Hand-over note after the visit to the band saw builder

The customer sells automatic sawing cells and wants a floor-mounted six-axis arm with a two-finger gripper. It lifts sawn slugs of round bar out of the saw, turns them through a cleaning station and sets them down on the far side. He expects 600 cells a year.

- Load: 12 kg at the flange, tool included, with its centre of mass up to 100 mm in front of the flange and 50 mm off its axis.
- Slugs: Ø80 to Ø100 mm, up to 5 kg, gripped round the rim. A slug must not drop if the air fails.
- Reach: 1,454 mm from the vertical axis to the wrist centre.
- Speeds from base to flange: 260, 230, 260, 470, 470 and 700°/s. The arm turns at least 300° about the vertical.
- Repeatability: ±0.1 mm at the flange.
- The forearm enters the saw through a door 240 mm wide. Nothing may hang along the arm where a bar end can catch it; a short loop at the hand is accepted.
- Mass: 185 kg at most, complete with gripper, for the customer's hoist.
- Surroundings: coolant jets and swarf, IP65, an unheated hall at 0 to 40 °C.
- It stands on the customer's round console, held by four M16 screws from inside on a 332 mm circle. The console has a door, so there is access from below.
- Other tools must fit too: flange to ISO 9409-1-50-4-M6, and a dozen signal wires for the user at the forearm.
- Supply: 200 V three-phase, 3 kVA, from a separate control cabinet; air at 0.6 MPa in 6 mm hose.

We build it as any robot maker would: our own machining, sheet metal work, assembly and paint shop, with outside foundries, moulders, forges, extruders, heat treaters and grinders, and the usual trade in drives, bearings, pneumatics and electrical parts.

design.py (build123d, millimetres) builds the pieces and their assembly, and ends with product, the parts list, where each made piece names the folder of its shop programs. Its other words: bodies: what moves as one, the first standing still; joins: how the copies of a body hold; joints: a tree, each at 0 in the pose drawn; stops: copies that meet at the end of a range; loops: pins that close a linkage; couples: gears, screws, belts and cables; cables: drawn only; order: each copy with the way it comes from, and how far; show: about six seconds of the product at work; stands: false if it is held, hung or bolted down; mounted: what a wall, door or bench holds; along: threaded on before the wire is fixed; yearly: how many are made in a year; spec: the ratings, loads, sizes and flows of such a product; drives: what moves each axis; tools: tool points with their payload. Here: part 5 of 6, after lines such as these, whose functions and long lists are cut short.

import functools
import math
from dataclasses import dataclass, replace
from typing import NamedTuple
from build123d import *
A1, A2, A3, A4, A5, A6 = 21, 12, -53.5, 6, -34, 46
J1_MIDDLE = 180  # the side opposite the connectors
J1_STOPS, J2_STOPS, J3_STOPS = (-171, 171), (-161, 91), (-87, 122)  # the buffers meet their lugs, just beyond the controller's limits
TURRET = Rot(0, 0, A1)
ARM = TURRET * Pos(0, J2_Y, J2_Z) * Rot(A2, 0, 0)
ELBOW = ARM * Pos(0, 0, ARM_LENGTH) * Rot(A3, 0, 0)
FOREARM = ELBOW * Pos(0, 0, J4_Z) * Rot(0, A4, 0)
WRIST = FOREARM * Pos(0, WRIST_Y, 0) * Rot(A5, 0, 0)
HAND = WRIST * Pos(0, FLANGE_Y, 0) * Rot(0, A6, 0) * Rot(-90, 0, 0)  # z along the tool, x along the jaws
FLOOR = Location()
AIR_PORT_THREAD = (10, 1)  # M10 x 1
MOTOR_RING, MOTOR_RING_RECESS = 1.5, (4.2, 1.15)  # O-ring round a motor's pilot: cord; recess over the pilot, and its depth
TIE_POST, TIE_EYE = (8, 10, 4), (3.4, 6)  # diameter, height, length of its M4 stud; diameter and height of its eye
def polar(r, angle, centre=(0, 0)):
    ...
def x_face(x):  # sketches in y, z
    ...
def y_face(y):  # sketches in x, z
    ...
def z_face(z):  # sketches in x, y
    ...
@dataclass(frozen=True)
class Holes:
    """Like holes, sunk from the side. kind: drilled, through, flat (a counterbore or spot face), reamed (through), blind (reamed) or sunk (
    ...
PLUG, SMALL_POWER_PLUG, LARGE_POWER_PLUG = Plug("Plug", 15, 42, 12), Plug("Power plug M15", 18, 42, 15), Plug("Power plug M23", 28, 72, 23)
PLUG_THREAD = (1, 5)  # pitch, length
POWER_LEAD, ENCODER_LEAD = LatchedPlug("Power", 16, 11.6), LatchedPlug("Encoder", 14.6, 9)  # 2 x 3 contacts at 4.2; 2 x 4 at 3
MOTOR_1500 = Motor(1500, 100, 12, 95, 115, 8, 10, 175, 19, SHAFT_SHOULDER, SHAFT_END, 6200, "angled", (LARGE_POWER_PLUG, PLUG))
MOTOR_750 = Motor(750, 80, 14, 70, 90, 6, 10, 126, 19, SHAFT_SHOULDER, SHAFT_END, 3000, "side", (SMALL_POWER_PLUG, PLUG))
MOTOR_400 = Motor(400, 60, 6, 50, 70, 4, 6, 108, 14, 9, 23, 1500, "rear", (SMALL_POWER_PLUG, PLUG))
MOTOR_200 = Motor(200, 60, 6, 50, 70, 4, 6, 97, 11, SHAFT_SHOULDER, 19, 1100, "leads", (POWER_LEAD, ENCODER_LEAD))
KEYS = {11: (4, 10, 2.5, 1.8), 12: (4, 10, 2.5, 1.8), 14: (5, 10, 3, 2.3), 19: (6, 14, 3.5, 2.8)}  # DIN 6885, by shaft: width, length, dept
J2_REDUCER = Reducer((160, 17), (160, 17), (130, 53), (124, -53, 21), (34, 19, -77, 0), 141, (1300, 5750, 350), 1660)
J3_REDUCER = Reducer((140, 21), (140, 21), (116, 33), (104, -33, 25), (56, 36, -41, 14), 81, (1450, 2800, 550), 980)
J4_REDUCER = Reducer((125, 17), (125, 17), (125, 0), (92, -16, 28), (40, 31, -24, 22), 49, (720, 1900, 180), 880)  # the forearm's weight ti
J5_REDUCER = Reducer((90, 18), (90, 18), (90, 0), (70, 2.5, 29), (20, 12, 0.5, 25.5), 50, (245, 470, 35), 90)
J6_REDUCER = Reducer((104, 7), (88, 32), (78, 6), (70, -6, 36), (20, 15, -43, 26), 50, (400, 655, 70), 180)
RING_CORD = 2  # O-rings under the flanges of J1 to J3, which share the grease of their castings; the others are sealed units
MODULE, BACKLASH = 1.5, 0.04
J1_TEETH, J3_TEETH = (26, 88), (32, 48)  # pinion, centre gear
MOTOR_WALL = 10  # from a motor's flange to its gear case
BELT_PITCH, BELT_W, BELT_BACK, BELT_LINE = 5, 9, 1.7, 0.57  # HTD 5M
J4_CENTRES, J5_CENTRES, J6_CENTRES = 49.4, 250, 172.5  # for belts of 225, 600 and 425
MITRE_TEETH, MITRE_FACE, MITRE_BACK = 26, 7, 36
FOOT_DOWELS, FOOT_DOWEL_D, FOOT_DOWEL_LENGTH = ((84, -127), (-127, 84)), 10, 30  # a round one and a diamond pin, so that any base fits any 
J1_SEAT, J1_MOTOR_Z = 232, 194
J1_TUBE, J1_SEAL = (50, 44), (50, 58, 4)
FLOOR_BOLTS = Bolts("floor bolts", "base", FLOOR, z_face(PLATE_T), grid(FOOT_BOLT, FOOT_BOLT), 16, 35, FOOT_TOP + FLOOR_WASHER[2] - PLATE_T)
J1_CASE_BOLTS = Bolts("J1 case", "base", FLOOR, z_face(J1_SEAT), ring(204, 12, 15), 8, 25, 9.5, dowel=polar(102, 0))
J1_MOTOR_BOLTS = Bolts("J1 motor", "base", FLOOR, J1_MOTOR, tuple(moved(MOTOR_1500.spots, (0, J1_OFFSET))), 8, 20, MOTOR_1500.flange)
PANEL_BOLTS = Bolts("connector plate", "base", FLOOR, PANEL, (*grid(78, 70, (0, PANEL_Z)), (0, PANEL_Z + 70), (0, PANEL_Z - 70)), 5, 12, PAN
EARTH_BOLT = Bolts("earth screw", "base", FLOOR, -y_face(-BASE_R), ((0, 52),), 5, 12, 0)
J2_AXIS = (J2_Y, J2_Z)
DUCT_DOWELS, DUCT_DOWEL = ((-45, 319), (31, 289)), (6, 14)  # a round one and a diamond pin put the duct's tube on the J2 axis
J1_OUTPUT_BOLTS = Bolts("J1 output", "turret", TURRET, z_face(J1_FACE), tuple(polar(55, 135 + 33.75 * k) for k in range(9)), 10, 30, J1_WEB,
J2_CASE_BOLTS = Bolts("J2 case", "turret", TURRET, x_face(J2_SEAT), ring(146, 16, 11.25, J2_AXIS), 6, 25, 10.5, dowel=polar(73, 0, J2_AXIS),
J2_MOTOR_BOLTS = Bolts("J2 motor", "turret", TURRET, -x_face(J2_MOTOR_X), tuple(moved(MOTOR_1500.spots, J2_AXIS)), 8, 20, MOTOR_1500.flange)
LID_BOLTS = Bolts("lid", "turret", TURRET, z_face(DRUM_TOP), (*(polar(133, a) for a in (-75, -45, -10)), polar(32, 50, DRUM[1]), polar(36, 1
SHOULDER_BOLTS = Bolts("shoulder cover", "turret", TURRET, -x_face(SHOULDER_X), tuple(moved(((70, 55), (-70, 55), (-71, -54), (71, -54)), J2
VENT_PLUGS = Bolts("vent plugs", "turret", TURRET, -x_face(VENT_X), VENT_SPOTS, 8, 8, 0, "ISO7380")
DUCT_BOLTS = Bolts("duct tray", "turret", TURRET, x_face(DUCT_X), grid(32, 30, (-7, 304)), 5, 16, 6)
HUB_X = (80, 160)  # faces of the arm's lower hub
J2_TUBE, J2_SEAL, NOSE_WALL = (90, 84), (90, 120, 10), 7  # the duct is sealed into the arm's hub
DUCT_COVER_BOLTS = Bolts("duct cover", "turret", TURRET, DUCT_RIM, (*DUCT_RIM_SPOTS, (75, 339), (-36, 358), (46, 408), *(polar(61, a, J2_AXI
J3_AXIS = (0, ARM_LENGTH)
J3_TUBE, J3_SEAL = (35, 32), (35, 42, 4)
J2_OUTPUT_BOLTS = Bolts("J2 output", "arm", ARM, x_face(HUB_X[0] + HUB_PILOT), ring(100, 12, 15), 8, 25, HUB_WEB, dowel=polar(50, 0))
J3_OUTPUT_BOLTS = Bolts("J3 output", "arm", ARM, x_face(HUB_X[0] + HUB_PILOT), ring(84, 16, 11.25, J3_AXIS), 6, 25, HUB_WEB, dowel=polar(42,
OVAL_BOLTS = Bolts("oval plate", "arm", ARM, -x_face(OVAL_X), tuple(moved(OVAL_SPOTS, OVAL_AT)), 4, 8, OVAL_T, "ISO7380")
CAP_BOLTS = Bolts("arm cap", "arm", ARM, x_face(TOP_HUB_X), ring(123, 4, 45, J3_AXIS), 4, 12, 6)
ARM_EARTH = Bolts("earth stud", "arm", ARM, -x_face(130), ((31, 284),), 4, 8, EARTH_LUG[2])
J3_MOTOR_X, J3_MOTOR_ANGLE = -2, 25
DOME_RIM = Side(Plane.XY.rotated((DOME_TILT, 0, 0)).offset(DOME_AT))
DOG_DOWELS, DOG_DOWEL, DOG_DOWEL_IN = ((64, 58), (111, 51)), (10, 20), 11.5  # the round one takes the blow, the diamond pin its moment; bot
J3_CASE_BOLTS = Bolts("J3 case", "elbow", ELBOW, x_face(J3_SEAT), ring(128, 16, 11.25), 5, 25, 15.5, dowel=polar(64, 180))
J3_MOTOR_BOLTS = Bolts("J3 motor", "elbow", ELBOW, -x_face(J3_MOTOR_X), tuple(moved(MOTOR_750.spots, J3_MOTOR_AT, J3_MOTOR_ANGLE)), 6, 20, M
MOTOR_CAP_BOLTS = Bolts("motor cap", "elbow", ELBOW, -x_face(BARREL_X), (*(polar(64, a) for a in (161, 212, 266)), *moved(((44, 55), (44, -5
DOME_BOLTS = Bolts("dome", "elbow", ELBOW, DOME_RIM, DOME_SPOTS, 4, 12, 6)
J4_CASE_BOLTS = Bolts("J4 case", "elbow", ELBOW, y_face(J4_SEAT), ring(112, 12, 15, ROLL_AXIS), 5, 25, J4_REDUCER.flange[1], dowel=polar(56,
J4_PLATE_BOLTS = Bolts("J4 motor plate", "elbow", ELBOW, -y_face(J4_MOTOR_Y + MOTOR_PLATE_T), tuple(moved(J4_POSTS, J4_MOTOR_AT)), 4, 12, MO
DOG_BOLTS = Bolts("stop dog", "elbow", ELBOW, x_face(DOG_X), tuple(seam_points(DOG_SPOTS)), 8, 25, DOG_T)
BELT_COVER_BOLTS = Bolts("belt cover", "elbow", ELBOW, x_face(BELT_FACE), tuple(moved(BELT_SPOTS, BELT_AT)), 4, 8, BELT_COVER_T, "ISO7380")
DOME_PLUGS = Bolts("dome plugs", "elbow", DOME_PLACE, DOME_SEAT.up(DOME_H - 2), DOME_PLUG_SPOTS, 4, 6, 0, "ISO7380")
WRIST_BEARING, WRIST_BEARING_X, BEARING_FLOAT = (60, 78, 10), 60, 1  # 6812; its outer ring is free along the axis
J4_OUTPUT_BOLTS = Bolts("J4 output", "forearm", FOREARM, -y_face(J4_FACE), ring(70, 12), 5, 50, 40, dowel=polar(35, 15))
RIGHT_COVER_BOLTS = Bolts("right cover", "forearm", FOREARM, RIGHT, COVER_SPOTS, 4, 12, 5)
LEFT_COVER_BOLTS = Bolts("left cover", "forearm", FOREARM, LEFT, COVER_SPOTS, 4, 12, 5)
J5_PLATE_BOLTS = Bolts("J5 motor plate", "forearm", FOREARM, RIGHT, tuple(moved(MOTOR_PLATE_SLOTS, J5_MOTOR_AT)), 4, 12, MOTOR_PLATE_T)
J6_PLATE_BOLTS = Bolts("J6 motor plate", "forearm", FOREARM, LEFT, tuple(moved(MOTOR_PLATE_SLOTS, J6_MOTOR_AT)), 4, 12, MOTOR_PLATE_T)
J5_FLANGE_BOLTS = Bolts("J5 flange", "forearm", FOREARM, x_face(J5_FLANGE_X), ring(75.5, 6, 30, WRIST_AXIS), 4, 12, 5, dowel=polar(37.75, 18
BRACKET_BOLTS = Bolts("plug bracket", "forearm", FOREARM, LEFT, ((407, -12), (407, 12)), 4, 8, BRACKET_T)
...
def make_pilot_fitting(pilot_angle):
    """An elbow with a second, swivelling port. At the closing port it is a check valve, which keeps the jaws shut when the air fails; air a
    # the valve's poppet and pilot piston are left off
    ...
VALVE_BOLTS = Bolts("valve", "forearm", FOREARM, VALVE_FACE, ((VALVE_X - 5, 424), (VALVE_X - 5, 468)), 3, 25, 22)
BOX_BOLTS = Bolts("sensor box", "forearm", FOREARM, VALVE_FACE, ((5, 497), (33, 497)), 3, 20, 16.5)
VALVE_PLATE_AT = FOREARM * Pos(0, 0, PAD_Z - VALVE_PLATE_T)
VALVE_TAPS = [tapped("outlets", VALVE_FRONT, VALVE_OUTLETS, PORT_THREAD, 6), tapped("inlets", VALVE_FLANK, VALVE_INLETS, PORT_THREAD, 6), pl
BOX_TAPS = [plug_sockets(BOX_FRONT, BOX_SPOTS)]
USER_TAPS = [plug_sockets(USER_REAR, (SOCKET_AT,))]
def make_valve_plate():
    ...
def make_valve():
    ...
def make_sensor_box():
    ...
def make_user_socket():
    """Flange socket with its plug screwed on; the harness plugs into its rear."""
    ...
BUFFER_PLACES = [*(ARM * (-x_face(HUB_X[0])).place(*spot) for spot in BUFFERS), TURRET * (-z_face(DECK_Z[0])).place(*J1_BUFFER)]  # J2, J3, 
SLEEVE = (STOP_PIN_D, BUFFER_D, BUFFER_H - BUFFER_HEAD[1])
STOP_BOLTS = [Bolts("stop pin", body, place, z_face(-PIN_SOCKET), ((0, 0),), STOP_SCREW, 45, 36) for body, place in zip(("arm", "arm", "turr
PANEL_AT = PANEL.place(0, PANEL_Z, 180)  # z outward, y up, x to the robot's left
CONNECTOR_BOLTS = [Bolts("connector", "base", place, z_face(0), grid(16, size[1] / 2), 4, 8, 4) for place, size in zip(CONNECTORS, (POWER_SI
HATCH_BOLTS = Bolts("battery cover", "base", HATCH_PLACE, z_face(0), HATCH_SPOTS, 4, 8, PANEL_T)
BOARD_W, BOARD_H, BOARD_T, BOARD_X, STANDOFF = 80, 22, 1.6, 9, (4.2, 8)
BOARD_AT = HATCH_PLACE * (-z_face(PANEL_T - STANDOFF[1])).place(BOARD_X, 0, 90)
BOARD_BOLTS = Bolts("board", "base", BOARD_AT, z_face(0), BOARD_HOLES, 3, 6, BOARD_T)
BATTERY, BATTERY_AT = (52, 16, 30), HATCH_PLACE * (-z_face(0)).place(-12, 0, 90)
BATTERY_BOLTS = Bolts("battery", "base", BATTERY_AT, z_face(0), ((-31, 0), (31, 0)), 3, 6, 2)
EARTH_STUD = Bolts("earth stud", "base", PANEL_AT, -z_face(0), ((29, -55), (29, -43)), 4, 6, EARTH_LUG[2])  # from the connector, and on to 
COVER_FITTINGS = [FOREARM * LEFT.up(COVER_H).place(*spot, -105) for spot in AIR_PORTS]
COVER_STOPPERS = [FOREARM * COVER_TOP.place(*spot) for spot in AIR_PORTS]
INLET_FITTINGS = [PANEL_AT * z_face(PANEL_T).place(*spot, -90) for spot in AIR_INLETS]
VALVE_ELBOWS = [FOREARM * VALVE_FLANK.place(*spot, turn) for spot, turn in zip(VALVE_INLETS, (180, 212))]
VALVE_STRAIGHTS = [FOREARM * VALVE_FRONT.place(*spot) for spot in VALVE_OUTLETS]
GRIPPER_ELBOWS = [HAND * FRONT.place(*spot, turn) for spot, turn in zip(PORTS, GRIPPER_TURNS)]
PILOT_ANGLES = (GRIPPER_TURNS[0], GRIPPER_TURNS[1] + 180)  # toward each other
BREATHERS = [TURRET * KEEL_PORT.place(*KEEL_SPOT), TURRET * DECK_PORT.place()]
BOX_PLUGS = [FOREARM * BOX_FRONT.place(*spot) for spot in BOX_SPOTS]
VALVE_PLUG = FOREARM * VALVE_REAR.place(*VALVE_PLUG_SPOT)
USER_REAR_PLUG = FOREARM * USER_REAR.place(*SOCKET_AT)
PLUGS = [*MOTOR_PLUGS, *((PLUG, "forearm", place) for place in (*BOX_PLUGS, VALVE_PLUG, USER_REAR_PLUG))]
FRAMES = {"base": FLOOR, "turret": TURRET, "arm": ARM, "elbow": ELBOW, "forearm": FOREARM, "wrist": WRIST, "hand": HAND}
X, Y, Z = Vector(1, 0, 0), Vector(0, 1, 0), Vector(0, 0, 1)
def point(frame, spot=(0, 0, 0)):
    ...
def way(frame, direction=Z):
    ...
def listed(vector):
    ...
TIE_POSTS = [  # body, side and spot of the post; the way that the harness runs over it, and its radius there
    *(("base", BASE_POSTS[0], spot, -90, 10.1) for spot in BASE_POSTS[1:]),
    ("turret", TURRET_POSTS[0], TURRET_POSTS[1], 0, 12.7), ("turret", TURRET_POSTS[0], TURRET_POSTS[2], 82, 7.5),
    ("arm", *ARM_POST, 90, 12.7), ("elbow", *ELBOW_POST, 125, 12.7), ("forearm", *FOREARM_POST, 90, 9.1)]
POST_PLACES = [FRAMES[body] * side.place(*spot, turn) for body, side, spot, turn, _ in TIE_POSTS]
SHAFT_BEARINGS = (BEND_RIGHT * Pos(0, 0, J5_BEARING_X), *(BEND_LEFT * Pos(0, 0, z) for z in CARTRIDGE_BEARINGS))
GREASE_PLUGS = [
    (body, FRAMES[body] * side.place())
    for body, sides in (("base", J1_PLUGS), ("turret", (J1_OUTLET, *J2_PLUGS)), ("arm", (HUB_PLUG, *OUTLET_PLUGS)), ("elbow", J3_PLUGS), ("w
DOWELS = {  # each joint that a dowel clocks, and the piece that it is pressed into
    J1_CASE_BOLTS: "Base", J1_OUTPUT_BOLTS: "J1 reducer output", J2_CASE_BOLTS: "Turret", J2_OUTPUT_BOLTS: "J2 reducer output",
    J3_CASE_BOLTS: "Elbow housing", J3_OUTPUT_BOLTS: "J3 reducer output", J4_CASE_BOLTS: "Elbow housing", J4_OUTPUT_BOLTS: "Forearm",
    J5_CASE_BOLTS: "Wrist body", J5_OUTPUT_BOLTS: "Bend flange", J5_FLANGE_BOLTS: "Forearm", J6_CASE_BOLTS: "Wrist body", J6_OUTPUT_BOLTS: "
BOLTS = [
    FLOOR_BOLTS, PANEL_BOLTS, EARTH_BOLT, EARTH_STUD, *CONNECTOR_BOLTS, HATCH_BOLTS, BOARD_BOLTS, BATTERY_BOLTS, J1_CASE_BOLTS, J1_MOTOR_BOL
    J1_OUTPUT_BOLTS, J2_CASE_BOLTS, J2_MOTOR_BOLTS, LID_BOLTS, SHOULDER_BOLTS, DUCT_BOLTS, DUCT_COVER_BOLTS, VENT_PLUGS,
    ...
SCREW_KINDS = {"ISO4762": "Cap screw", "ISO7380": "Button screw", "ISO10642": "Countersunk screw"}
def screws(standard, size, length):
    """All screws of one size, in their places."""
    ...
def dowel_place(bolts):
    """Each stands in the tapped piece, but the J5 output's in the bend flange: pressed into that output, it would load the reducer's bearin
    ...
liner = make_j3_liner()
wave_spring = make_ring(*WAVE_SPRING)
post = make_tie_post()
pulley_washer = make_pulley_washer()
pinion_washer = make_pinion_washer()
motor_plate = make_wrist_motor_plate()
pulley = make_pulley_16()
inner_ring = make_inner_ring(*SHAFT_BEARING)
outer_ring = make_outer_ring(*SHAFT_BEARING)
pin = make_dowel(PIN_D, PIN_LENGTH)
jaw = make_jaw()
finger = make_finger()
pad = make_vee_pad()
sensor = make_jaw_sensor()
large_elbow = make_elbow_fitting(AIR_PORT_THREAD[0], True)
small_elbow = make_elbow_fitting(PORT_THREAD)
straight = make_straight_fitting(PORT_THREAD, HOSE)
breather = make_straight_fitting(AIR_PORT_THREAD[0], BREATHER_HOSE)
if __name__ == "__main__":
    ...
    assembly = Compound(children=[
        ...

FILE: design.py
        J2_CASE * make_reducer_input(J2_REDUCER),  # J2 reducer input-1
        J2_CASE * Pos(0, 0, RING_GROOVE[1] / 2) * make_o_ring(ring_bore(J2_REDUCER), RING_CORD),  # J2 O-ring-1
        J3_CASE * make_reducer_case(J3_REDUCER),  # J3 reducer case-1
        J3_OUTPUT * make_reducer_output(J3_REDUCER),  # J3 reducer output-1
        J3_INPUT * make_reducer_input(J3_REDUCER),  # J3 reducer input-1
        J3_CASE * Pos(0, 0, RING_GROOVE[1] / 2) * make_o_ring(ring_bore(J3_REDUCER), RING_CORD),  # J3 O-ring-1
        J4_CASE * make_reducer_case(J4_REDUCER),  # J4 reducer case-1
        J4_OUTPUT * make_reducer_output(J4_REDUCER),  # J4 reducer output-1
        J4_CASE * make_reducer_input(J4_REDUCER),  # J4 reducer input-1
        J5_CASE * make_reducer_case(J5_REDUCER),  # J5 reducer case-1
        J5_OUTPUT * make_reducer_output(J5_REDUCER),  # J5 reducer output-1
        J5_OUTPUT * make_reducer_input(J5_REDUCER),  # J5 reducer input-1
        J6_CASE * make_reducer_case(J6_REDUCER),  # J6 reducer case-1
        J6_OUTPUT * make_reducer_output(J6_REDUCER),  # J6 reducer output-1
        J6_INPUT * make_reducer_input(J6_REDUCER),  # J6 reducer input-1
        J1_ROTOR * make_j1_pinion(),  # J1 pinion-1
        J1_INPUT * make_j1_gear(),  # J1 centre gear-1
        J3_ROTOR * make_j3_pinion(),  # J3 pinion-1
        J3_INPUT * make_j3_gear(),  # J3 centre gear-1
        *[place * pinion_washer for place in (J1_ROTOR, J3_ROTOR)],  # Pinion washer
        TURRET * make_j1_tube(),  # J1 tube-1
        TURRET * x_face(0).place(*J2_AXIS) * make_j2_tube(),  # J2 tube-1
        ARM * x_face(0).place(*J3_AXIS) * make_j3_tube(),  # J3 tube-1
        FOREARM * y_face(0).place() * make_j4_tube(),  # J4 tube-1
        HAND * make_j6_tube(),  # J6 tube-1
        *[place * liner for place in J3_LINERS],  # J3 liner
        FOREARM * y_face(0).place() * make_j4_liner(),  # J4 liner-1
        Pos(0, 0, J1_MOTOR_Z + MOTOR_WALL - J1_SEAL[2]) * make_lip_seal(*J1_SEAL),  # J1 seal-1
        ARM * x_face(HUB_X[1] - J2_SEAL[2]).place() * make_lip_seal(*J2_SEAL),  # J2 seal-1
        ELBOW * x_face(J3_MOTOR_X + MOTOR_WALL - J3_SEAL[2]).place() * make_lip_seal(*J3_SEAL),  # J3 seal-1
        WRIST * (-WRIST_BACK).place() * make_lip_seal(*J6_SEAL),  # J6 seal-1
        *[place * post for place in POST_PLACES],  # Tie post
        J4_PLATE_AT * make_roll_motor_plate(),  # Roll motor plate-1
        *[place * motor_plate for place in (J5_PLATE_AT, J6_PLATE_AT)],  # Wrist motor plate
        *[place * pulley for place in (J5_DRIVER, J6_DRIVER, J6_PULLEY)],  # Pulley 16
        J4_DRIVER * make_pulley_20(),  # Pulley 20-1
        J5_PULLEY * make_pulley_24(),  # Pulley 24-1
        J4_PULLEY * make_pulley_30(),  # Pulley 30-1
        *[hub.face * pulley_washer for hub in HUBS],  # Pulley washer
        J4_PLATE_AT * make_belt(MOTOR_400, PULLEY_20, PULLEY_30, J4_CENTRES),  # J4 belt-1
        J5_PLATE_AT * make_belt(MOTOR_200, PULLEY_16, PULLEY_24, J5_CENTRES),  # J5 belt-1
        J6_PLATE_AT * make_belt(MOTOR_200, PULLEY_16, PULLEY_16, J6_CENTRES),  # J6 belt-1
        BEND_RIGHT * make_bend_flange(),  # Bend flange-1
        BEND_RIGHT * make_bend_shaft(),  # Bend shaft-1
        BEND_LEFT * make_cartridge(),  # Cartridge-1
        BEND_LEFT * make_mitre_shaft(),  # Mitre shaft-1
        SHAFT_MITRE * make_mitre_gear(SHAFT_BEARING[0]),  # Shaft mitre gear-1
        REDUCER_MITRE * make_mitre_gear(J6_REDUCER.shaft[0]),  # Reducer mitre gear-1
        SHAFT_MITRE * Pos(0, 0, MITRE_BACK) * make_ring(*SHAFT_SHIM),  # Shaft shim-1
        REDUCER_MITRE * Pos(0, 0, MITRE_BACK) * make_ring(*REDUCER_SHIM),  # Reducer shim-1
        REDUCER_MITRE * Pos(0, 0, MITRE_FRONT - RING_NUT[2]) * make_ring(*RING_NUT),  # Ring nut-1
        BEND_LEFT * Pos(0, 0, CARTRIDGE_END) * make_ring(*PULLEY_SPACER),  # Pulley spacer-1
        *[place * Pos(0, 0, -WAVE_SPRING[2]) * wave_spring for place in SHAFT_BEARINGS[::2]],  # Wave spring
        SHAFT_BEARINGS[0] * Pos(0, 0, -SEAL_TRACK[2]) * make_ring(*SEAL_TRACK),  # Seal track-1
        BEND_LEFT * (-z_face(MITRE_SEAL_X + MITRE_SEAL[2])).place() * make_lip_seal(*MITRE_SEAL),  # Mitre seal-1
        BEND_RIGHT * (-z_face(BEND_SEAL_X + BEND_SEAL[2])).place() * make_lip_seal(*BEND_SEAL),  # Bend seal-1
        *[place * inner_ring for place in SHAFT_BEARINGS],  # Shaft bearing inner
        *[place * outer_ring for place in SHAFT_BEARINGS],  # Shaft bearing outer
        BEND_LEFT * Pos(0, 0, WRIST_BEARING_X) * make_inner_ring(*WRIST_BEARING),  # Wrist bearing inner-1
        BEND_LEFT * Pos(0, 0, WRIST_BEARING_X) * make_outer_ring(*WRIST_BEARING),  # Wrist bearing outer-1
        *[place * make_screw("ISO4026", *GREASE_PLUG) for _, place in GREASE_PLUGS],  # Grease plug
        *[place * make_screw("ISO4026", AIR_PORT_THREAD[0], 6) for place in COVER_STOPPERS],  # Port plug
        HAND * make_tool_flange(),  # Tool flange-1
        HAND * Pos(*TOOL_DOWEL_AT, -TOOL_DOWEL_LENGTH / 2) * make_dowel(TOOL_DOWEL, TOOL_DOWEL_LENGTH),  # Tool dowel-1
        HAND * make_adapter(),  # Adapter-1
        HAND * make_gripper_cap(),  # Gripper cap-1
        HAND * make_gripper_body(),  # Gripper body-1
        HAND * Pos(0, 0, BODY_Z - CAP_GROOVE[2] / 2) * make_o_ring(*CAP_RING),  # Cap O-ring-1
        HAND * (-z_face(BORE_END + ROD_SEAL[2])).place() * make_lip_seal(*ROD_SEAL, 0.45),  # Rod seal-1
        RISER_PLUG * make_screw("ISO4026", *SET_SCREW),  # Air plug-1
        PISTON_AT * make_piston(),  # Piston-1
        PISTON_AT * Pos(0, 0, PISTON_FACE + PISTON_T / 2) * make_o_ring(*PISTON_RING),  # Piston O-ring-1
        PISTON_AT * make_wedge(),  # Wedge-1
        *[place * pin for place in (PISTON_AT * y_face(-PIN_LENGTH / 2).place(x, PIN_Z) for x in (PIN_X, -PIN_X))],  # Wedge pin
        *[place * jaw for place in JAWS],  # Jaw
        *[place * finger for place in JAWS],  # Finger
        *[place * pad for place in JAWS],  # Vee pad
        *[place * sensor for place in SENSORS],  # Jaw sensor
        HAND * Pos(0, 0, SLUG_Z) * make_slug(),  # Slug-1
        VALVE_PLATE_AT * make_valve_plate(),  # Valve plate-1
        FOREARM * make_valve(),  # Valve-1
        FOREARM * make_sensor_box(),  # Sensor box-1
        FOREARM * make_user_socket(),  # User socket-1
        *[place * large_elbow for place in (*INLET_FITTINGS, *COVER_FITTINGS)],  # Elbow fitting M10
        *[place * small_elbow for place in VALVE_ELBOWS],  # Elbow fitting M5
        GRIPPER_ELBOWS[0] * make_pilot_fitting(PILOT_ANGLES[0]),  # Pilot tee-1
        GRIPPER_ELBOWS[1] * make_pilot_fitting(PILOT_ANGLES[1]),  # Check valve-1
        *[place * straight for place in VALVE_STRAIGHTS],  # Straight fitting M5
        *[place * breather for place in BREATHERS],  # Breather fitting
        *[screw for screw in screws("ISO4762", 3, 6)],  # Cap screw M3x6
        *[screw for screw in screws("ISO4762", 3, 12)],  # Cap screw M3x12
        *[screw for screw in screws("ISO4762", 3, 16)],  # Cap screw M3x16
        *[screw for screw in screws("ISO4762", 3, 20)],  # Cap screw M3x20
        *[screw for screw in screws("ISO4762", 3, 25)],  # Cap screw M3x25
        *[screw for screw in screws("ISO4762", 4, 6)],  # Cap screw M4x6
        *[screw for screw in screws("ISO4762", 4, 8)],  # Cap screw M4x8
        *[screw for screw in screws("ISO4762", 4, 10)],  # Cap screw M4x10
        *[screw for screw in screws("ISO4762", 4, 12)],  # Cap screw M4x12
        *[screw for screw in screws("ISO4762", 4, 14)],  # Cap screw M4x14
        *[screw for screw in screws("ISO4762", 4, 20)],  # Cap screw M4x20
        *[screw for screw in screws("ISO4762", 4, 25)],  # Cap screw M4x25
        *[screw for screw in screws("ISO4762", 4, 30)],  # Cap screw M4x30
        *[screw for screw in screws("ISO4762", 5, 12)],  # Cap screw M5x12
        *[screw for screw in screws("ISO4762", 5, 16)],  # Cap screw M5x16
        *[screw for screw in screws("ISO4762", 5, 20)],  # Cap screw M5x20
        *[screw for screw in screws("ISO4762", 5, 25)],  # Cap screw M5x25
        *[screw for screw in screws("ISO4762", 5, 50)],  # Cap screw M5x50
        *[screw for screw in screws("ISO4762", 6, 20)],  # Cap screw M6x20
        *[screw for screw in screws("ISO4762", 6, 25)],  # Cap screw M6x25
        *[screw for screw in screws("ISO4762", 6, 45)],  # Cap screw M6x45
        *[screw for screw in screws("ISO4762", 8, 20)],  # Cap screw M8x20
        *[screw for screw in screws("ISO4762", 8, 25)],  # Cap screw M8x25
        *[screw for screw in screws("ISO4762", 10, 30)],  # Cap screw M10x30
        *[screw for screw in screws("ISO4762", 16, 35)],  # Cap screw M16x35
        *[screw for screw in screws("ISO7380", 4, 4)],  # Button screw M4x4
        *[screw for screw in screws("ISO7380", 4, 6)],  # Button screw M4x6
        *[screw for screw in screws("ISO7380", 4, 8)],  # Button screw M4x8
        *[screw for screw in screws("ISO7380", 4, 10)],  # Button screw M4x10
        *[screw for screw in screws("ISO7380", 4, 16)],  # Button screw M4x16
        *[screw for screw in screws("ISO7380", 8, 8)],  # Button screw M8x8
        *[screw for screw in screws("ISO10642", 4, 10)],  # Countersunk screw M4x10
        *[screw for screw in screws("ISO10642", 5, 12)],  # Countersunk screw M5x12
    ])


# ================================================================ product
WHITE, BRONZE, BLACK = "#f3f3f1 paint", "#8d857a paint", "#17171a paint"
BLUED, ZINC, CHROME = "blackened steel", "zinc steel", "chrome"
MADE = {
    "cast iron": {"Base": BLACK, "Turret": BRONZE},
    "aluminium A356": {
        "Turret lid": BRONZE, "Lower arm": BRONZE, "Shoulder cover": WHITE, "Duct tray": WHITE, "Duct cover": WHITE, "Arm cap": WHITE,
        "Elbow housing": WHITE, "Elbow dome": WHITE, "Motor cap": WHITE, "Forearm": WHITE, "Forearm cover": WHITE, "Wrist body": WHITE},
    "mild steel S235": {
        "Console plate": ZINC, "Connector plate": BLACK, "Battery cover": BLACK, "Oval plate": "#85827c paint", "Belt cover": WHITE,
        "Roll motor plate": ZINC, "Wrist motor plate": ZINC, "Plug bracket": ZINC, "Valve plate": "#2c363c paint", "Bottom cover": ZINC},
    "steel C45": {"Pinion washer": "steel", "Pulley washer": "steel", "J1 tube": CHROME, "J2 tube": CHROME, "J3 tube": CHROME, "J4 tube": "steel", "J6 tube": CHROME, "Tool flange": BLUED},
    "alloy steel 42CrMo4": {"Stop dog": BLUED, "Stop pin": BLUED, "Bend shaft": "steel", "Mitre shaft": "steel", "Wedge": "steel", "Jaw": "steel", "Vee pad": "steel"},
    "aluminium 6061-T6": {
        "Pulley 16": "aluminium", "Pulley 20": "aluminium", "Pulley 24": "aluminium", "Pulley 30": "aluminium", "Bend flange": "aluminium", "Cartridge": "aluminium",
        "Adapter": "aluminium", "Gripper cap": "aluminium", "Gripper body": "#dcb45c anodised aluminium", "Piston": "aluminium", "Finger": "#44484e anodised aluminium"},
    "acetal (POM)": {"J3 liner": "white plastic", "J4 liner": "white plastic"},
    "FR4": {"Battery board": "green plastic"}}


def threads(*cuts):
    """The tapped holes of a bought piece."""
    return [
        {"male": False, "d": cut.d, "pitch": cut.step, "from": listed(point(cut.side.place(*spot))), "to": listed(point(cut.side.place(*spot), (0, 0, -cut.thread)))}
        for cut in cuts if isinstance(cut, Holes) and cut.thread for spot in cut.spots]


def stud(d, pitch, length):
    return [{"male": True, "d": d, "pitch": pitch, "from": [0, 0, 0], "to": [0, 0, -length]}]


def ring_thread(male, start):
    return [{"male": male, "d": RING_NUT[0], "pitch": 1, "from": [0, 0, start], "to": [0, 0, start + RING_NUT[2] + male]}]


def bought(name, finish, material, grams, tapped_holes=()):
    return {"bought": name, "finish": finish, "material": material, "grams": round(grams, 1), **({"threads": list(tapped_holes)} if tapped_holes else {})}


OUTLETS_SOLD = {"angled": "angled sockets", "side": "side sockets", "rear": "rear sockets", "leads": "flying leads"}


def motor_pieces(motor):
    name, w = f"AC servo motor 200 V {motor.watts} W, 6000 rpm, flange {motor.square}, short keyed shaft with oil seal, 24 V brake, absolute encoder and {OUTLETS_SOLD[motor.outlet]}", motor.watts
    return {
        f"Stator {w} W": bought(name, "black paint", "steel", motor.grams * 0.55),
        f"Rotor {w} W": bought(name, "steel", "steel", motor.grams * 0.23, threads(*rotor_cuts(motor))),
        f"Brake {w} W": bought(name, "dark grey paint", "steel", motor.grams * 0.17),
        f"Encoder {w} W": bought(name, "#b02a22 plastic", "PA6-GF30", motor.grams * 0.05, threads(*motor_sockets(motor)))}


def reducer_pieces(axis, reducer):
    name = f"{'cycloidal' if reducer in CYCLOIDAL else 'strain wave'} reducer {reducer.ratio}:1, flange {reducer.flange[0]}, with main bearing for {reducer.tilt} N m"
    return {
        f"J{axis} reducer case": bought(name, BLUED, "steel", reducer.grams[0]),
        f"J{axis} reducer output": bought(name, BLUED, "steel", reducer.grams[1], threads(*OUTPUT_CUTS[reducer])),
        f"J{axis} reducer input": bought(name, "steel", "steel", reducer.grams[2], threads(*INPUT_CUTS.get(reducer, ())) + ring_thread(True, reducer.shaft[2]) * (reducer == J6_REDUCER))}


def gear_pieces(axis, teeth, grams):
    kinds = ("pinion", f"bore {MOTOR_1500.shaft} with keyway"), ("centre gear", "to bolt to the hollow input")
    return {f"J{axis} {kind}": bought(f"case-hardened {kind} with ground flanks, m {MODULE}, {z} teeth, ISO 1328 grade 6, {fit}, matched by the maker of the J{axis} drive unit", "steel", "steel", g) for (kind, fit), z, g in zip(kinds, teeth, grams)}


def lip_seal(sizes):
    return bought("lip seal {} x {} x {}".format(*sizes), "black rubber", "rubber NBR", sizes[0] / 10)


def diamond_pin(d, length):
    return bought(f"diamond dowel pin {d} p6 x {length}, hardened and ground", "steel", "steel", d * d * length * 0.005)


def belt(length):
    return bought(f"toothed belt HTD {length}-5M-{BELT_W}", "black rubber", "rubber CR", length * 0.037)


def screw_piece(bolts):
    return f"{SCREW_KINDS[bolts.standard]} M{bolts.size}x{bolts.length}"

def screw_names(bolts):
    before = sum(len(other.spots) for other in BOLTS[:BOLTS.index(bolts)] if other.bought == bolts.bought)
    return [f"{screw_piece(bolts)}-{before + k + 1}" for k in range(len(bolts.spots))]


def dowel_name(bolts):
    return "Dowel {}x{}-{}".format(*bolts.pin, [other for other in DOWELS if other.pin == bolts.pin].index(bolts) + 1)


def plug_name(k):
    """Of the k-th of all plugs."""
    return f"{PLUGS[k][0].name}-{sum(plug == PLUGS[k][0] for plug, _, _ in PLUGS[:k + 1])}"


def plug_at(place):
    return plug_name(next(k for k, (_, _, other) in enumerate(PLUGS) if other is place))


def key_name(k):
    """Of the k-th hub's key."""
    return f"Key 4x4-{k}" if k else "Key 5x5-1"


def copies(name, *numbers):
    return [f"{name}-{n}" for n in numbers]


def firsts(*names):
    return [name if name[0] == "@" or name.rpartition("-")[2].isdigit() else f"{name}-1" for name in names]


def motor_part(axis, part):
    return f"{part} {MOTORS[axis - 1][0].watts} W-{2 if axis in (2, 6) else 1}"


def motor_case(axis):
    return [motor_part(axis, part) for part in ("Stator", "Brake", "Encoder")]


PIECES = {
    **{name: {"folder": name.lower().replace(" ", "_"), "material": material, "finish": finish} for material, names in MADE.items() for name, finish in names.items()},
    **{screw_piece(bolts): {"bought": bolts.bought} for bolts in BOLTS},
    **{name: piece for motor, _ in MOTORS for name, piece in motor_pieces(motor).items()},
    **{name: piece for axis, reducer in enumerate(CASE_BOLTS, 1) for name, piece in reducer_pieces(axis, reducer).items()},
    **{f"J{axis} O-ring": {"bought": f"ORING {ring_bore(reducer)}x{RING_CORD}"} for axis, reducer in enumerate(OPEN_REDUCERS, 1)},
    **{f"Motor O-ring {motor.pilot}": {"bought": f"ORING {motor.pilot}x{MOTOR_RING}"} for motor in (MOTOR_1500, MOTOR_750)},
    screw_piece(FLOOR_BOLTS): {"bought": FLOOR_BOLTS.bought, "finish": ZINC},
    **gear_pieces(1, J1_TEETH, (118, 830)), **gear_pieces(3, J3_TEETH, (198, 195)),
    "Duct dowel": {"bought": "ISO2338 {}x{}".format(*DUCT_DOWEL)},
    "Duct diamond pin": diamond_pin(*DUCT_DOWEL),
    "Dog dowel": bought("hardened dowel pin ISO 8734 {} x {}".format(*DOG_DOWEL), "steel", "steel", 12.2),
    "Dog diamond pin": diamond_pin(*DOG_DOWEL),
    "Base dowel": {"bought": f"ISO2338 {FOOT_DOWEL_D}x{FOOT_DOWEL_LENGTH}"},
    "Base diamond pin": diamond_pin(FOOT_DOWEL_D, FOOT_DOWEL_LENGTH),
    "Tool dowel": {"bought": f"ISO2338 {TOOL_DOWEL}x{TOOL_DOWEL_LENGTH}"},
    "Wedge pin": bought(f"hardened dowel pin ISO 8734 {PIN_D} x {PIN_LENGTH}", "steel", "steel", 5.3),
    "Floor washer": {"bought": "ISO7089 M16"},
    "Standoff": {"bought": f"STANDOFF M3x{STANDOFF[1]}"},
    **{"Dowel {}x{}".format(*bolts.pin): diamond_pin(*bolts.pin) for bolts in DOWELS},
    "Air plug": {"bought": "ISO4026 M{}x{}".format(*SET_SCREW)},
    "Tie post": bought("cable tie post 8 x 10 with eye and M4 stud", ZINC, "steel", 5, stud(4, 0.7, TIE_POST[2])),
    "Earth lug": bought("ring lug M4 with toothed washer", "nickel", "brass", 0.6),
    "Grease plug": {"bought": "ISO4026 M{}x{}".format(*GREASE_PLUG)},
    "Port plug": bought("socket plug DIN 906 M10 x 1", ZINC, "steel", 3, stud(*AIR_PORT_THREAD, 6)),
    "Cap O-ring": {"bought": "ORING {}x{}".format(*CAP_RING)},
    "Piston O-ring": {"bought": "ORING {}x{}".format(*PISTON_RING)},
    "Shaft bearing inner": bought("ball bearing 6901-2RS C3, 12 x 24 x 6", "steel", "steel", 4),
    "Shaft bearing outer": bought("ball bearing 6901-2RS C3, 12 x 24 x 6", "steel", "steel", 7),
    "Wave spring": bought("wave spring for a bearing of 24, free height 2.5, 50 N at 1", "steel", "spring steel", 0.3),
    "Seal track": bought("inner ring IR {} x {} x {}, 60 HRC, plunge-ground for a seal".format(*SEAL_TRACK), "steel", "steel", 6.2),
    "Shaft shim": bought("ground shim 12 x 15.5, 0.8 to 1.2 thick", "steel", "steel", 0.6),
    "Reducer shim": bought("shim DIN 988 20 x 28, 0.8 to 1.2 thick", "steel", "steel", 2.3),
    "Pulley spacer": bought("spacer ring 12 x 15.5 x 4", "steel", "steel", 2.3),
    "Ring nut": bought("slim ring nut M20 x 1, 25 x 3", BLUED, "steel", 4, ring_thread(False, 0)),
    "Wrist bearing inner": bought("ball bearing 6812-2RS, 60 x 78 x 10", "steel", "steel", 35),
    "Wrist bearing outer": bought("ball bearing 6812-2RS, 60 x 78 x 10", "steel", "steel", 70),
    **{name: bought("parallel key DIN 6885 A {0} x {0} x {1}".format(*KEYS[motor.shaft]), "steel", "steel", grams) for name, motor, grams in (("Key", MOTOR_1500, 4), ("Key 5x5", MOTOR_400, 1.8), ("Key 4x4", MOTOR_200, 1.2))},
    PLUG.name: bought("keyed, screened circular signal plug M12", "nickel", "zinc", 25, stud(PLUG.thread, *PLUG_THREAD)),
    SMALL_POWER_PLUG.name: bought("keyed servo power plug M15, 3 + PE 630 V 14 A, 2 for the brake", "#e8731a plastic", "PA6-GF30", 30, stud(SMALL_POWER_PLUG.thread, *PLUG_THREAD)),
    LARGE_POWER_PLUG.name: bought("keyed servo power plug M23, 3 + PE 630 V 28 A, 2 for the brake", "nickel", "zinc", 130, stud(LARGE_POWER_PLUG.thread, *PLUG_THREAD)),
    **{f"{plug.kind} {half}": bought(f"keyed and latched rectangular {half}, {contacts}", "#e6e2d6 plastic", "PA6", 4)
       for plug, contacts in ((POWER_LEAD, "2 x 3 contacts at 4.2, 600 V 9 A"), (ENCODER_LEAD, "2 x 4 contacts at 3, 250 V 5 A")) for half in ("lead plug", "receptacle")},
    "J1 seal": lip_seal(J1_SEAL), "J2 seal": {**lip_seal(J2_SEAL), "grams": 30}, "J3 seal": lip_seal(J3_SEAL), "J6 seal": lip_seal(J6_SEAL), "Bend seal": lip_seal(BEND_SEAL), "Mitre seal": lip_seal(MITRE_SEAL),
    "Rod seal": bought("pneumatic rod seal {} x {} x {}, 10 bar".format(*ROD_SEAL), "black rubber", "rubber NBR", 0.4),
    "J4 belt": belt(225), "J5 belt": belt(600), "J6 belt": belt(425),
    "Shaft mitre gear": bought("hardened and ground Zerol mitre gear m 1.5, 26 teeth, bore 12 with keyway", "steel", "steel", 108),
    "Reducer mitre gear": bought("hardened and ground Zerol mitre gear m 1.5, 26 teeth, bore 20 with flat", "steel", "steel", 76),
    "Buffer": bought("polyurethane buffer sleeve {} x {} x {}, 90 Shore A".format(*SLEEVE), "#a8702a rubber", "polyurethane", 7),
    "Power connector": bought("heavy-duty connector size 16 B, 32 contacts and earth, 500 V 16 A, bulkhead housing with hood", "#8b8f94 paint", "aluminium", 480),
    "Connector": bought("heavy-duty connector size 10 B, 42 contacts and earth, 250 V 10 A, bulkhead housing with hood", "#8b8f94 paint", "aluminium", 380),
    "Battery pack": bought("primary lithium battery pack 3.6 V 5.2 Ah with protection, lead and plug", "#4a3c8c plastic", "ABS", 45),
    "Valve": bought("5/2 solenoid valve 24 V 1.5 W with spring return, M5 ports", "black plastic", "aluminium", 140, threads(*VALVE_TAPS)),
    "Sensor box": bought("sensor distribution box, 2 x M12, 24 V, with its lead", "#33373c plastic", "PBT-GF30", 60, threads(*BOX_TAPS)),
    "User socket": bought("circular flange socket, 14 poles, with a plug for two cables", "#9a9d98 paint", "aluminium", 90, threads(*USER_TAPS)),
    "Jaw sensor": bought("inductive proximity switch 4 mm, 24 V, range 1 mm, in its slotted bracket", "black plastic", "PBT-GF30", 12),
    "Elbow fitting M10": bought("push-in bulkhead elbow M10 x 1, for 6 mm hose on both sides", "nickel", "brass", 16, stud(*AIR_PORT_THREAD, BULKHEAD_STUD)),
    "Elbow fitting M5": bought("push-in elbow M5 for 6 mm hose", "black plastic", "PBT-GF30", 5, stud(PORT_THREAD, 0.8, FITTING_STUD)),
    "Check valve": bought("pilot-operated check valve M5 for 6 mm hose, pilot port 4 mm, 10 bar", "black plastic", "PBT-GF30", 14, stud(PORT_THREAD, 0.8, FITTING_STUD)),
    "Pilot tee": bought("push-in double elbow M5 for 6 mm and 4 mm hose", "black plastic", "PBT-GF30", 8, stud(PORT_THREAD, 0.8, FITTING_STUD)),
    "Straight fitting M5": bought("push-in fitting M5 for 6 mm hose", "nickel", "brass", 5, stud(PORT_THREAD, 0.8, FITTING_STUD)),
    "Breather fitting": bought("push-in fitting M10 x 1 for 10 mm hose", "nickel", "brass", 12, stud(*AIR_PORT_THREAD, FITTING_STUD)),
    "Slug": {**bought(f"sawn slug of hot-rolled bar, {SLUG_D} x {SLUG_T}", BLUED, "steel", 860), "prop": True},
}

BODIES = {
    "base": [],
    "turret": [*firsts("Turret", "Turret lid", "Shoulder cover", "Duct tray", "Duct cover", "J1 reducer output", "J1 tube", "J2 tube", "J2 reducer case", "J2 O-ring", "Motor O-ring 95-2", "Stop pin-3", "Buffer-3"), *motor_case(2),
               *copies("Breather fitting", 1, 2), *firsts("Duct dowel", "Duct diamond pin")],
    "arm": [*firsts("Lower arm", "Oval plate", "Arm cap", "J2 reducer output", "J3 reducer output", "J3 tube", "J2 seal", "Earth lug-3"), *(f"{name}-{n}" for name in ("Stop pin", "Buffer", "J3 liner") for n in (1, 2))],
    "elbow": [*firsts("Elbow housing", "Elbow dome", "Motor cap", "Belt cover", "Stop dog", "Dog dowel", "Dog diamond pin", "J3 reducer case", "J3 O-ring", "Motor O-ring 70", "J3 seal", "J4 reducer case", "Roll motor plate", "J4 belt"), *motor_case(3), *motor_case(4)],
    "forearm": [
        *firsts("Forearm", "J4 reducer output", "J4 tube", "J4 liner", "Plug bracket", "J5 reducer output", "Bend flange", "Bend seal", "Wave spring-1", "Shaft bearing outer", "Wrist bearing outer", "J5 belt", "J6 belt", "Valve plate", "Valve", "Sensor box", "User socket"),
        *motor_case(5), *motor_case(6), *(f"{name}-{n}" for name in ("Forearm cover", "Wrist motor plate", "Power receptacle", "Encoder receptacle", "Port plug", "Elbow fitting M5", "Straight fitting M5") for n in (1, 2)),
        *copies("Elbow fitting M10", 3, 4)],
    "wrist": [*firsts("Wrist body", "J5 reducer case", "J6 reducer case", "J6 seal", "Cartridge", "Mitre seal", "Wave spring-2", "Wrist bearing inner"), *copies("Shaft bearing outer", 2, 3)],
    "hand": [*firsts("J6 reducer output", "J6 tube", "Tool flange", "Tool dowel", "Adapter", "Gripper cap", "Gripper body", "Cap O-ring", "Rod seal", "Air plug", "Pilot tee", "Check valve"), *copies("Jaw sensor", 1, 2)],
    "piston": [*firsts("Piston", "Piston O-ring", "Wedge"), *copies("Wedge pin", 1, 2)],
    **{body: [f"{name}-{n}" for name in ("Jaw", "Finger", "Vee pad")] for n, body in enumerate(JAW_BODIES, 1)},
    "slug": ["Slug-1"],
    "J1 rotor": firsts(motor_part(1, "Rotor"), "Key-1", "J1 pinion", "Pinion washer-1"),
    "J1 input": firsts("J1 reducer input", "J1 centre gear"),
    "J2 rotor": firsts(motor_part(2, "Rotor"), "Key-2", "J2 reducer input"),
    "J3 rotor": firsts(motor_part(3, "Rotor"), "Key-3", "J3 pinion", "Pinion washer-2"),
    "J3 input": firsts("J3 reducer input", "J3 centre gear"),
    "J4 rotor": firsts(motor_part(4, "Rotor"), "Pulley 20"),
    "J4 input": firsts("J4 reducer input", "Pulley 30"),
    "J5 rotor": firsts(motor_part(5, "Rotor"), "Pulley 16-1"),
    "J5 input": firsts("J5 reducer input", "Bend shaft", "Seal track", "Shaft bearing inner-1", "Pulley 24"),
    "J6 rotor": firsts(motor_part(6, "Rotor"), "Pulley 16-2"),
    "mitre shaft": firsts("Mitre shaft", "Shaft mitre gear", "Shaft shim", "Pulley spacer", "Shaft bearing inner-2", "Shaft bearing inner-3", "Pulley 16-3"),
    "J6 input": firsts("J6 reducer input", "Reducer mitre gear", "Reducer shim", "Ring nut"),
}
for bolts in BOLTS:
    BODIES[bolts.body] += screw_names(bolts) + [dowel_name(bolts) for other in DOWELS if other is bolts]
for k, hub in enumerate(HUBS):
    BODIES[hub.body].append(key_name(k))
for k, (_, body, _) in enumerate(PLUGS):
    BODIES[body].append(plug_name(k))
for name, placed in (("Pulley washer", HUBS), ("Grease plug", GREASE_PLUGS), ("Tie post", TIE_POSTS)):
    for n, (body, *_) in enumerate(placed, 1):
        BODIES[body].append(f"{name}-{n}")


def joint(name, on, moves, frame, direction=Z, limits=None, kind="hinge", **words):
    return {"name": name, "type": kind, "on": on, "moves": moves, "at": listed(point(frame)), "axis": listed(way(frame, direction)), **({"range": limits} if limits else {}), **words}


def spindle(name, on, frame):
    return joint(name, on, name, frame)


def drive(axis, rated, peak, speed, **words):
    return {"joint": f"J{axis}", "by": [motor_part(axis, "Stator"), motor_part(axis, "Rotor")], "rated": rated, "peak": peak, "speed": speed, "brake": True, **words}


def reduction(axis, follows, ratio, driven="output"):
    return {"follows": follows, "drive": f"J{axis}", "ratio": ratio, "between": firsts(f"J{axis} reducer input", f"J{axis} reducer {driven}"), "unit": True}


def posed(seconds, *angles):
    return {"move": dict(zip(("J1", "J2", "J3", "J4", "J5", "J6", "grip"), (*angles, 0))), "seconds": seconds}


def put(names, frame, direction=Z, travel=150):
    return {"put": firsts(*([names] if isinstance(names, str) else names)), "from": listed(way(frame, direction)), "travel": travel}


def first(*names):
    return {"put": firsts(*names)}


def screw_in(bolts, travel=150):
    return put(screw_names(bolts), bolts.places[0], Z, travel)


def group(name, *steps):
    return {"group": name, "steps": list(steps)}


def wound(*names):
    return {"put": firsts(*names), "in_place": "wound"}


def motor_group(axis, *steps):
    return group(f"J{axis} motor", first(*(motor_part(axis, part) for part in ("Stator", "Rotor", "Brake", "Encoder"))), *steps)


def plug_in(axis, *path):
    """A motor's two plugs; path: the way out from their sockets, in the frame of the link."""
    return [{"put": [plug_name(k)], "path": moves(FRAMES[MOTOR_BODIES[axis - 1]], *path)} for k in (2 * axis - 2, 2 * axis - 1)]


def buffer_in(n):
    place = BUFFER_PLACES[n - 1]
    return [put(f"Buffer-{n}", place), put(f"Stop pin-{n}", place), screw_in(STOP_BOLTS[n - 1])]


def reducer_group(axis, *steps):
    return group(f"J{axis} reducer", first(*(f"J{axis} reducer {part}" for part in ("case", "output", "input"))), *steps)


def pin_in(bolts):
    return put(dowel_name(bolts), dowel_place(bolts))


def keyed(k, wheel):
    """Key, wheel, washer and screw of the k-th hub."""
    hub = HUBS[k]
    return [put(key_name(k), hub.key, X, 30), put(wheel, hub.face, Z, 40), put(f"Pulley washer-{k + 1}", hub.face, Z, 40), screw_in(END_SCREWS[k], 40)]


def grease_plugs(body):
    return [put(f"Grease plug-{n}", place) for n, (on, place) in enumerate(GREASE_PLUGS, 1) if on == body]


def tie_posts(body):
    return [put(f"Tie post-{n}", place) for n, ((on, *_), place) in enumerate(zip(TIE_POSTS, POST_PLACES), 1) if on == body]


def moves(frame, *steps):
    return [listed(point(frame, step) - point(frame)) for step in steps]


def bearing(name, n=1):
    return [f"{name} bearing inner-{n}", f"{name} bearing outer-{n}"]


def wrist_drive(axis, plate, motor_bolts, plate_bolts):
    n = axis - 4
    return [
        motor_group(axis, put(f"Wrist motor plate-{n}", plate, Z, 40), screw_in(motor_bolts), *keyed(n, f"Pulley 16-{n}")),
        put(f"@J{axis} motor", plate), screw_in(plate_bolts), wound(f"J{axis} belt")]


BASE_ORDER = [
    first("Base"), put("J1 seal", FLOOR), pin_in(J1_CASE_BOLTS), *tie_posts("base"),
    reducer_group(1, put("J1 centre gear", FLOOR, -Z), screw_in(J1_GEAR_BOLTS), put("J1 O-ring", FLOOR, -Z), pin_in(J1_OUTPUT_BOLTS)),
    put("@J1 reducer", FLOOR), screw_in(J1_CASE_BOLTS),
    motor_group(1, put("Motor O-ring 95-1", FLOOR), put("Key-1", J1_ROTOR, X), put("J1 pinion", FLOOR), put("Pinion washer-1", FLOOR), screw_in(J1_PINION_BOLT)),
    put("@J1 motor", FLOOR, -Z, 260), screw_in(J1_MOTOR_BOLTS, 260), *plug_in(1, (0, 0, 10), (0, -35, 0), (0, 0, -200)), *grease_plugs("base"), screw_in(EARTH_BOLT),
    group(
        "connector plate", first("Connector plate"), put(copies("Earth lug", 1, 2), BATTERY_AT), screw_in(EARTH_STUD), put(["Power connector", "Connector"], PANEL_AT), *map(screw_in, CONNECTOR_BOLTS),
        put(copies("Elbow fitting M10", 1, 2), PANEL_AT)),
    put("@connector plate", PANEL_AT), screw_in(PANEL_BOLTS),
    group("battery cover", first("Battery cover"), put(copies("Standoff", 1, 2, 3, 4), PANEL_AT), put("Battery board", BOARD_AT), screw_in(BOARD_BOLTS), put("Battery pack", BATTERY_AT), screw_in(BATTERY_BOLTS)),
    put("@battery cover", PANEL_AT), screw_in(HATCH_BOLTS)]
TURRET_ORDER = [
    group(
        "turret", first("Turret"), put("J1 tube", FLOOR, Z, 400), pin_in(J2_CASE_BOLTS), *tie_posts("turret"), *buffer_in(3), put(["Duct dowel", "Duct diamond pin"], TURRET, X), *grease_plugs("turret"),
        screw_in(VENT_PLUGS), put("Breather fitting-2", BREATHERS[1])),
    put("@turret", FLOOR), screw_in(J1_OUTPUT_BOLTS, 320),
    reducer_group(2, put("J2 O-ring", TURRET, -X), pin_in(J2_OUTPUT_BOLTS)), put("@J2 reducer", TURRET, X, 260), screw_in(J2_CASE_BOLTS, 200),
    motor_group(2, put("Motor O-ring 95-2", J2_STATOR), put("Key-2", J2_STATOR, X)), put("@J2 motor", TURRET, -X, 200), screw_in(J2_MOTOR_BOLTS, 260)]
WRIST_ORDER = [
    first("Wrist body"), pin_in(J5_CASE_BOLTS), pin_in(J6_CASE_BOLTS), *grease_plugs("wrist"), reducer_group(5), put("@J5 reducer", WRIST, X), screw_in(J5_CASE_BOLTS)]
FOREARM_ORDER = [
    first("Forearm"), put("J4 tube", FOREARM, -Y), pin_in(J4_OUTPUT_BOLTS), pin_in(J5_FLANGE_BOLTS), {"put": [f"Tie post-{len(TIE_POSTS)}"], "path": moves(FOREARM, (0, 0, -35), (150, 0, 0))},
    group("wrist", *WRIST_ORDER), put("@wrist", FOREARM, Y, 200),
    group(
        "bend flange", first("Bend flange"), pin_in(J5_OUTPUT_BOLTS), put("Wave spring-1", BEND_RIGHT), group("bend shaft", first("Bend shaft"), put(bearing("Shaft", 1), BEND_RIGHT, -Z), put("Seal track", BEND_RIGHT, -Z)),
        put("@bend shaft", BEND_RIGHT), put("Bend seal", BEND_RIGHT, -Z), *keyed(3, "Pulley 24"), put(key_name(6), HUBS[6].key, X, 30)),
    put("@bend flange", BEND_RIGHT), screw_in(J5_OUTPUT_BOLTS), screw_in(J5_FLANGE_BOLTS), put("Pulley washer-7", BEND_LEFT), screw_in(END_SCREWS[6]),
    reducer_group(6, put("J6 tube", HAND, Z, 200), pin_in(J6_OUTPUT_BOLTS), *(put(name, WRIST, -Y) for name in ("Reducer shim", "Reducer mitre gear", "Ring nut"))),
    put("@J6 reducer", WRIST, Y, 200), screw_in(J6_CASE_BOLTS), put("J6 seal", WRIST, -Y, 30), put("Tool flange", HAND), screw_in(J6_OUTPUT_BOLTS),
    group(
        "cartridge", first("Cartridge"), put(bearing("Wrist"), BEND_LEFT, -Z), put("Mitre seal", BEND_LEFT), put(bearing("Shaft", 2), BEND_LEFT, -Z), put("Mitre shaft", BEND_LEFT),
        put("Wave spring-2", BEND_LEFT), put(bearing("Shaft", 3), BEND_LEFT), put("Pulley spacer", BEND_LEFT), *keyed(4, "Pulley 16-3"), put("Shaft shim", BEND_LEFT, -Z), *keyed(5, "Shaft mitre gear")),
    put("@cartridge", BEND_LEFT), screw_in(CARTRIDGE_BOLTS),
    *wrist_drive(5, J5_PLATE_AT, J5_MOTOR_BOLTS, J5_PLATE_BOLTS), *wrist_drive(6, J6_PLATE_AT, J6_MOTOR_BOLTS, J6_PLATE_BOLTS),
    group("plug bracket", first("Plug bracket"), put([*copies("Power receptacle", 1, 2), *copies("Encoder receptacle", 1, 2)], FOREARM, Y, 40)),
    {"put": ["@plug bracket"], "path": moves(FOREARM, (0, -15, 0), (-100, 0, 0))}, screw_in(BRACKET_BOLTS)]
ELBOW_ORDER = [
    first("Elbow housing"), put("J3 seal", ELBOW, X), put(["Dog dowel", "Dog diamond pin"], ELBOW, X), put("Stop dog", ELBOW, X), screw_in(DOG_BOLTS),
    *grease_plugs("elbow"), *tie_posts("elbow"), pin_in(J3_CASE_BOLTS), pin_in(J4_CASE_BOLTS),
    reducer_group(3, put("J3 centre gear", ELBOW, -X), screw_in(J3_GEAR_BOLTS), put("J3 O-ring", ELBOW, -X), pin_in(J3_OUTPUT_BOLTS)), put("@J3 reducer", ELBOW, X), screw_in(J3_CASE_BOLTS),
    motor_group(3, put("Motor O-ring 70", J3_STATOR), put("Key-3", J3_ROTOR, X), put("J3 pinion", ELBOW, X), put("Pinion washer-2", ELBOW, X), screw_in(J3_PINION_BOLT)),
    put("@J3 motor", ELBOW, -X, 200), screw_in(J3_MOTOR_BOLTS, 200),
    reducer_group(4, put("Pulley 30", ELBOW, -Y), screw_in(J4_PULLEY_BOLTS)), put("@J4 reducer", ELBOW, Y), screw_in(J4_CASE_BOLTS),
    group("forearm", *FOREARM_ORDER), put("@forearm", ELBOW, Y), screw_in(J4_OUTPUT_BOLTS, 380),
    motor_group(4, put("Roll motor plate", ELBOW, Y, 40), screw_in(J4_MOTOR_BOLTS), *keyed(0, "Pulley 20")),
    {"put": ["@J4 motor"], "path": moves(ELBOW, (0, -15, 8), (0, -15, 24), (0, -280, 0))},
    wound("J4 belt"), screw_in(J4_PLATE_BOLTS, 340), put("Belt cover", ELBOW, X), screw_in(BELT_COVER_BOLTS), put("J4 liner", ELBOW, -Y, 340)]
ARM_ORDER = [
    group(
        "lower arm", first("Lower arm"), put("J3 tube", ARM, X, 200), put("J3 liner-1", ARM, X), *buffer_in(1), *buffer_in(2), *grease_plugs("arm"), *tie_posts("arm"),
        put("Earth lug-3", ARM, -X), screw_in(ARM_EARTH)),
    put("@lower arm", ARM, X, 200), screw_in(J2_OUTPUT_BOLTS, 200), put("J2 seal", ARM, X),
    group("duct tray", first("Duct tray"), put("J2 tube", TURRET, X)), put("@duct tray", TURRET, X), screw_in(DUCT_BOLTS),
    group("elbow", *ELBOW_ORDER), put("@elbow", ARM, -X, 300), screw_in(J3_OUTPUT_BOLTS), put("J3 liner-2", ARM, -X, 200)]

HARNESS_ORDER = [  # from the base outward: the harness is threaded, tied and plugged in, and each opening closed behind it
    *plug_in(2, (10, 0, 0), (0, 0, -30), (-150, 0, 0)),
    put("Shoulder cover", TURRET, -X, 200), screw_in(SHOULDER_BOLTS, 200), put("Breather fitting-1", FLOOR, -Z, 60),
    {"put": ["Turret lid-1"], "path": moves(TURRET, (0, -250, 20))}, screw_in(LID_BOLTS), put("Duct cover", TURRET, X), screw_in(DUCT_COVER_BOLTS),
    put("Oval plate", ARM, -X), screw_in(OVAL_BOLTS), put("Arm cap", ARM, X), screw_in(CAP_BOLTS),
    *plug_in(3, (0, *polar(-60, J3_MOTOR_ANGLE))), put("Motor cap", ELBOW, -X), screw_in(MOTOR_CAP_BOLTS),
    *plug_in(4, (0, -200, 0)), put("Elbow dome", ELBOW, DOME_RIM.normal), screw_in(DOME_BOLTS), screw_in(DOME_PLUGS),
    *(step for axis in (6, 5) for step in plug_in(axis, (0, -25, 0), (-100, 0, 0))),
    group("user socket", first("User socket"), put(plug_at(USER_REAR_PLUG), FOREARM)), put("@user socket", FOREARM, -Z), screw_in(SOCKET_BOLTS),
    put("Forearm cover-1", FOREARM, X), screw_in(RIGHT_COVER_BOLTS), put(copies("Port plug", 1, 2), FOREARM, X),
    put("Forearm cover-2", FOREARM, -X), screw_in(LEFT_COVER_BOLTS), put(copies("Elbow fitting M10", 3, 4), FOREARM, -X), *map(screw_in, COVER_PLUGS + BEVEL_PLUGS)]
GRIPPER_ORDER = [
    put("Tool dowel", HAND), put("Adapter", HAND), screw_in(ADAPTER_BOLTS),
    group(
        "gripper", first("Gripper body"), put("Rod seal", HAND, -Z), put("Air plug", HAND, -Z),
        group("jaws", first("Wedge"), put("Jaw-1", HAND, X), put("Jaw-2", HAND, -X), put(copies("Wedge pin", 1, 2), HAND, Y)), put("@jaws", HAND, X),
        group("piston", first("Piston"), put("Piston O-ring", HAND, -Z)), put("@piston", HAND, -Z), screw_in(PISTON_BOLT),
        put(copies("Jaw sensor", 1, 2), HAND, -Z), *map(screw_in, SENSOR_BOLTS), put(["Pilot tee", "Check valve"], HAND, Y)),
    put("Gripper cap", HAND), put("Cap O-ring", HAND), put("@gripper", HAND), screw_in(GRIPPER_BOLTS),
    put(copies("Finger", 1, 2), HAND), *map(screw_in, FINGER_BOLTS), put(copies("Vee pad", 1, 2), HAND), *map(screw_in, PAD_BOLTS),
    put("Valve plate", FOREARM, -Z), screw_in(VALVE_PLATE_BOLTS),
    group("valve", first("Valve"), put(copies("Elbow fitting M5", 1, 2), FOREARM, X), put(copies("Straight fitting M5", 1, 2), FOREARM, Y), put(plug_at(VALVE_PLUG), FOREARM, -Y)),
    put("@valve", FOREARM, -Z), screw_in(VALVE_BOLTS),
    group("sensor box", first("Sensor box"), put([plug_at(place) for place in BOX_PLUGS], FOREARM, Y)), put("@sensor box", FOREARM, -Z), screw_in(BOX_BOLTS),
    put("Slug", HAND)]

STOPS = {name: [stop - pose for stop in stops] for name, stops, pose in (("J1", J1_STOPS, A1 - J1_MIDDLE), ("J2", J2_STOPS, A2), ("J3", J3_STOPS, A3))}

product = {
    "name": "Six-axis handling arm, 12 kg, with two-finger gripper",
    "yearly": 600,
    "pieces": PIECES,
    "bodies": BODIES,
    # Tubes, and bearings pressed into aluminium, also get retaining compound; every screw and nut in a turning part gets threadlocker
    # Covers, plates, plugs and screws that open into a gear case or the inside are bedded in liquid gasket, which has no thickness here
    # The output faces of J1, J2, J3 and J5, the cases of J5 and J6 and the cartridge close a gear case without an O-ring: they get anaerobic flange sealant
    # The base's foot, the case and output of J4 and the bend flange close the inside: they are bedded in liquid gasket too
    "joins": [
        *([a, b, "press"] for a, b in map(lambda pair: firsts(*pair), (
            ("J1 tube", "Turret"), ("J2 tube", "Duct tray"), ("J3 tube", "Lower arm"), ("J4 tube", "Forearm"), ("J6 tube", "J6 reducer output"),
            ("J3 liner-1", "J3 tube"), ("J3 liner-2", "J3 tube"), ("J4 liner", "J4 tube"),
            ("Duct dowel", "Turret"), ("Duct diamond pin", "Turret"), ("Dog dowel", "Elbow housing"), ("Dog diamond pin", "Elbow housing"),
            ("J1 seal", "Base"), ("J2 seal", "Lower arm"), ("J3 seal", "Elbow housing"), ("J6 seal", "Wrist body"), ("Bend seal", "Bend flange"), ("Mitre seal", "Cartridge"), ("Rod seal", "Gripper body"),
            ("Base dowel", "Console plate"), ("Base diamond pin", "Console plate"), ("Tool dowel", "Tool flange"), ("Wedge pin-1", "Wedge"), ("Wedge pin-2", "Wedge"),
            ("Wrist bearing inner", "Cartridge"),
            ("Shaft bearing outer-2", "Cartridge"),
            ("Shaft bearing inner-1", "Bend shaft"), ("Shaft bearing inner-2", "Mitre shaft"), ("Shaft bearing inner-3", "Mitre shaft")))),
        *([dowel_name(bolts), *firsts(piece), "press"] for bolts, piece in DOWELS.items()),
        *([standoff, "Battery cover-1", "press"] for standoff in copies("Standoff", 1, 2, 3, 4)),
        *([f"{plug.kind} receptacle-{n}", other, "snap"] for plug in MOTOR_200.plugs for n in (1, 2) for other in ("Plug bracket-1", f"{plug.name}-{n}"))],
    "joints": [
        joint("J1", "base", "turret", J1_CASE, Z, STOPS["J1"]),
        joint("J2", "turret", "arm", J2_CASE, Z, STOPS["J2"]),
        joint("J3", "arm", "elbow", J3_CASE, Z, STOPS["J3"]),
        joint("J4", "elbow", "forearm", J4_CASE, Z, [-190 - A4, 190 - A4]),
        joint("J5", "forearm", "wrist", J5_CASE, Z, [-125 - A5, 125 - A5]),  # further on, the gripper's body would meet the forearm
        joint("J6", "wrist", "hand", J6_CASE, Z, [-360 - A6, 360 - A6]),
        spindle("J1 input", "base", J1_CASE), spindle("J1 rotor", "base", J1_STATOR), spindle("J2 rotor", "turret", J2_STATOR),
        spindle("J3 input", "elbow", J3_CASE), spindle("J3 rotor", "elbow", J3_STATOR), spindle("J4 input", "elbow", J4_CASE), spindle("J4 rotor", "elbow", J4_STATOR),
        spindle("J5 input", "forearm", J5_CASE), spindle("J5 rotor", "forearm", J5_STATOR),
        spindle("J6 input", "wrist", J6_CASE), spindle("mitre shaft", "wrist", BEND_LEFT * Pos(0, 0, WRIST_X)), spindle("J6 rotor", "forearm", J6_STATOR),
        joint("grip", "hand", "piston", PISTON_AT * Pos(0, 0, PISTON_Z), Z, [-PISTON_LIFT, STROKE - PISTON_LIFT], "slide"),
        *(joint(body, "hand", body, jaw * Pos(PIN_X, 0, RIBS[1]), X, None, "slide") for body, jaw in zip(JAW_BODIES, JAWS)),
        joint("slug", "hand", "slug", HAND * Pos(0, 0, SLUG_Z), Z, [0, 60], "slide", loose=True)],
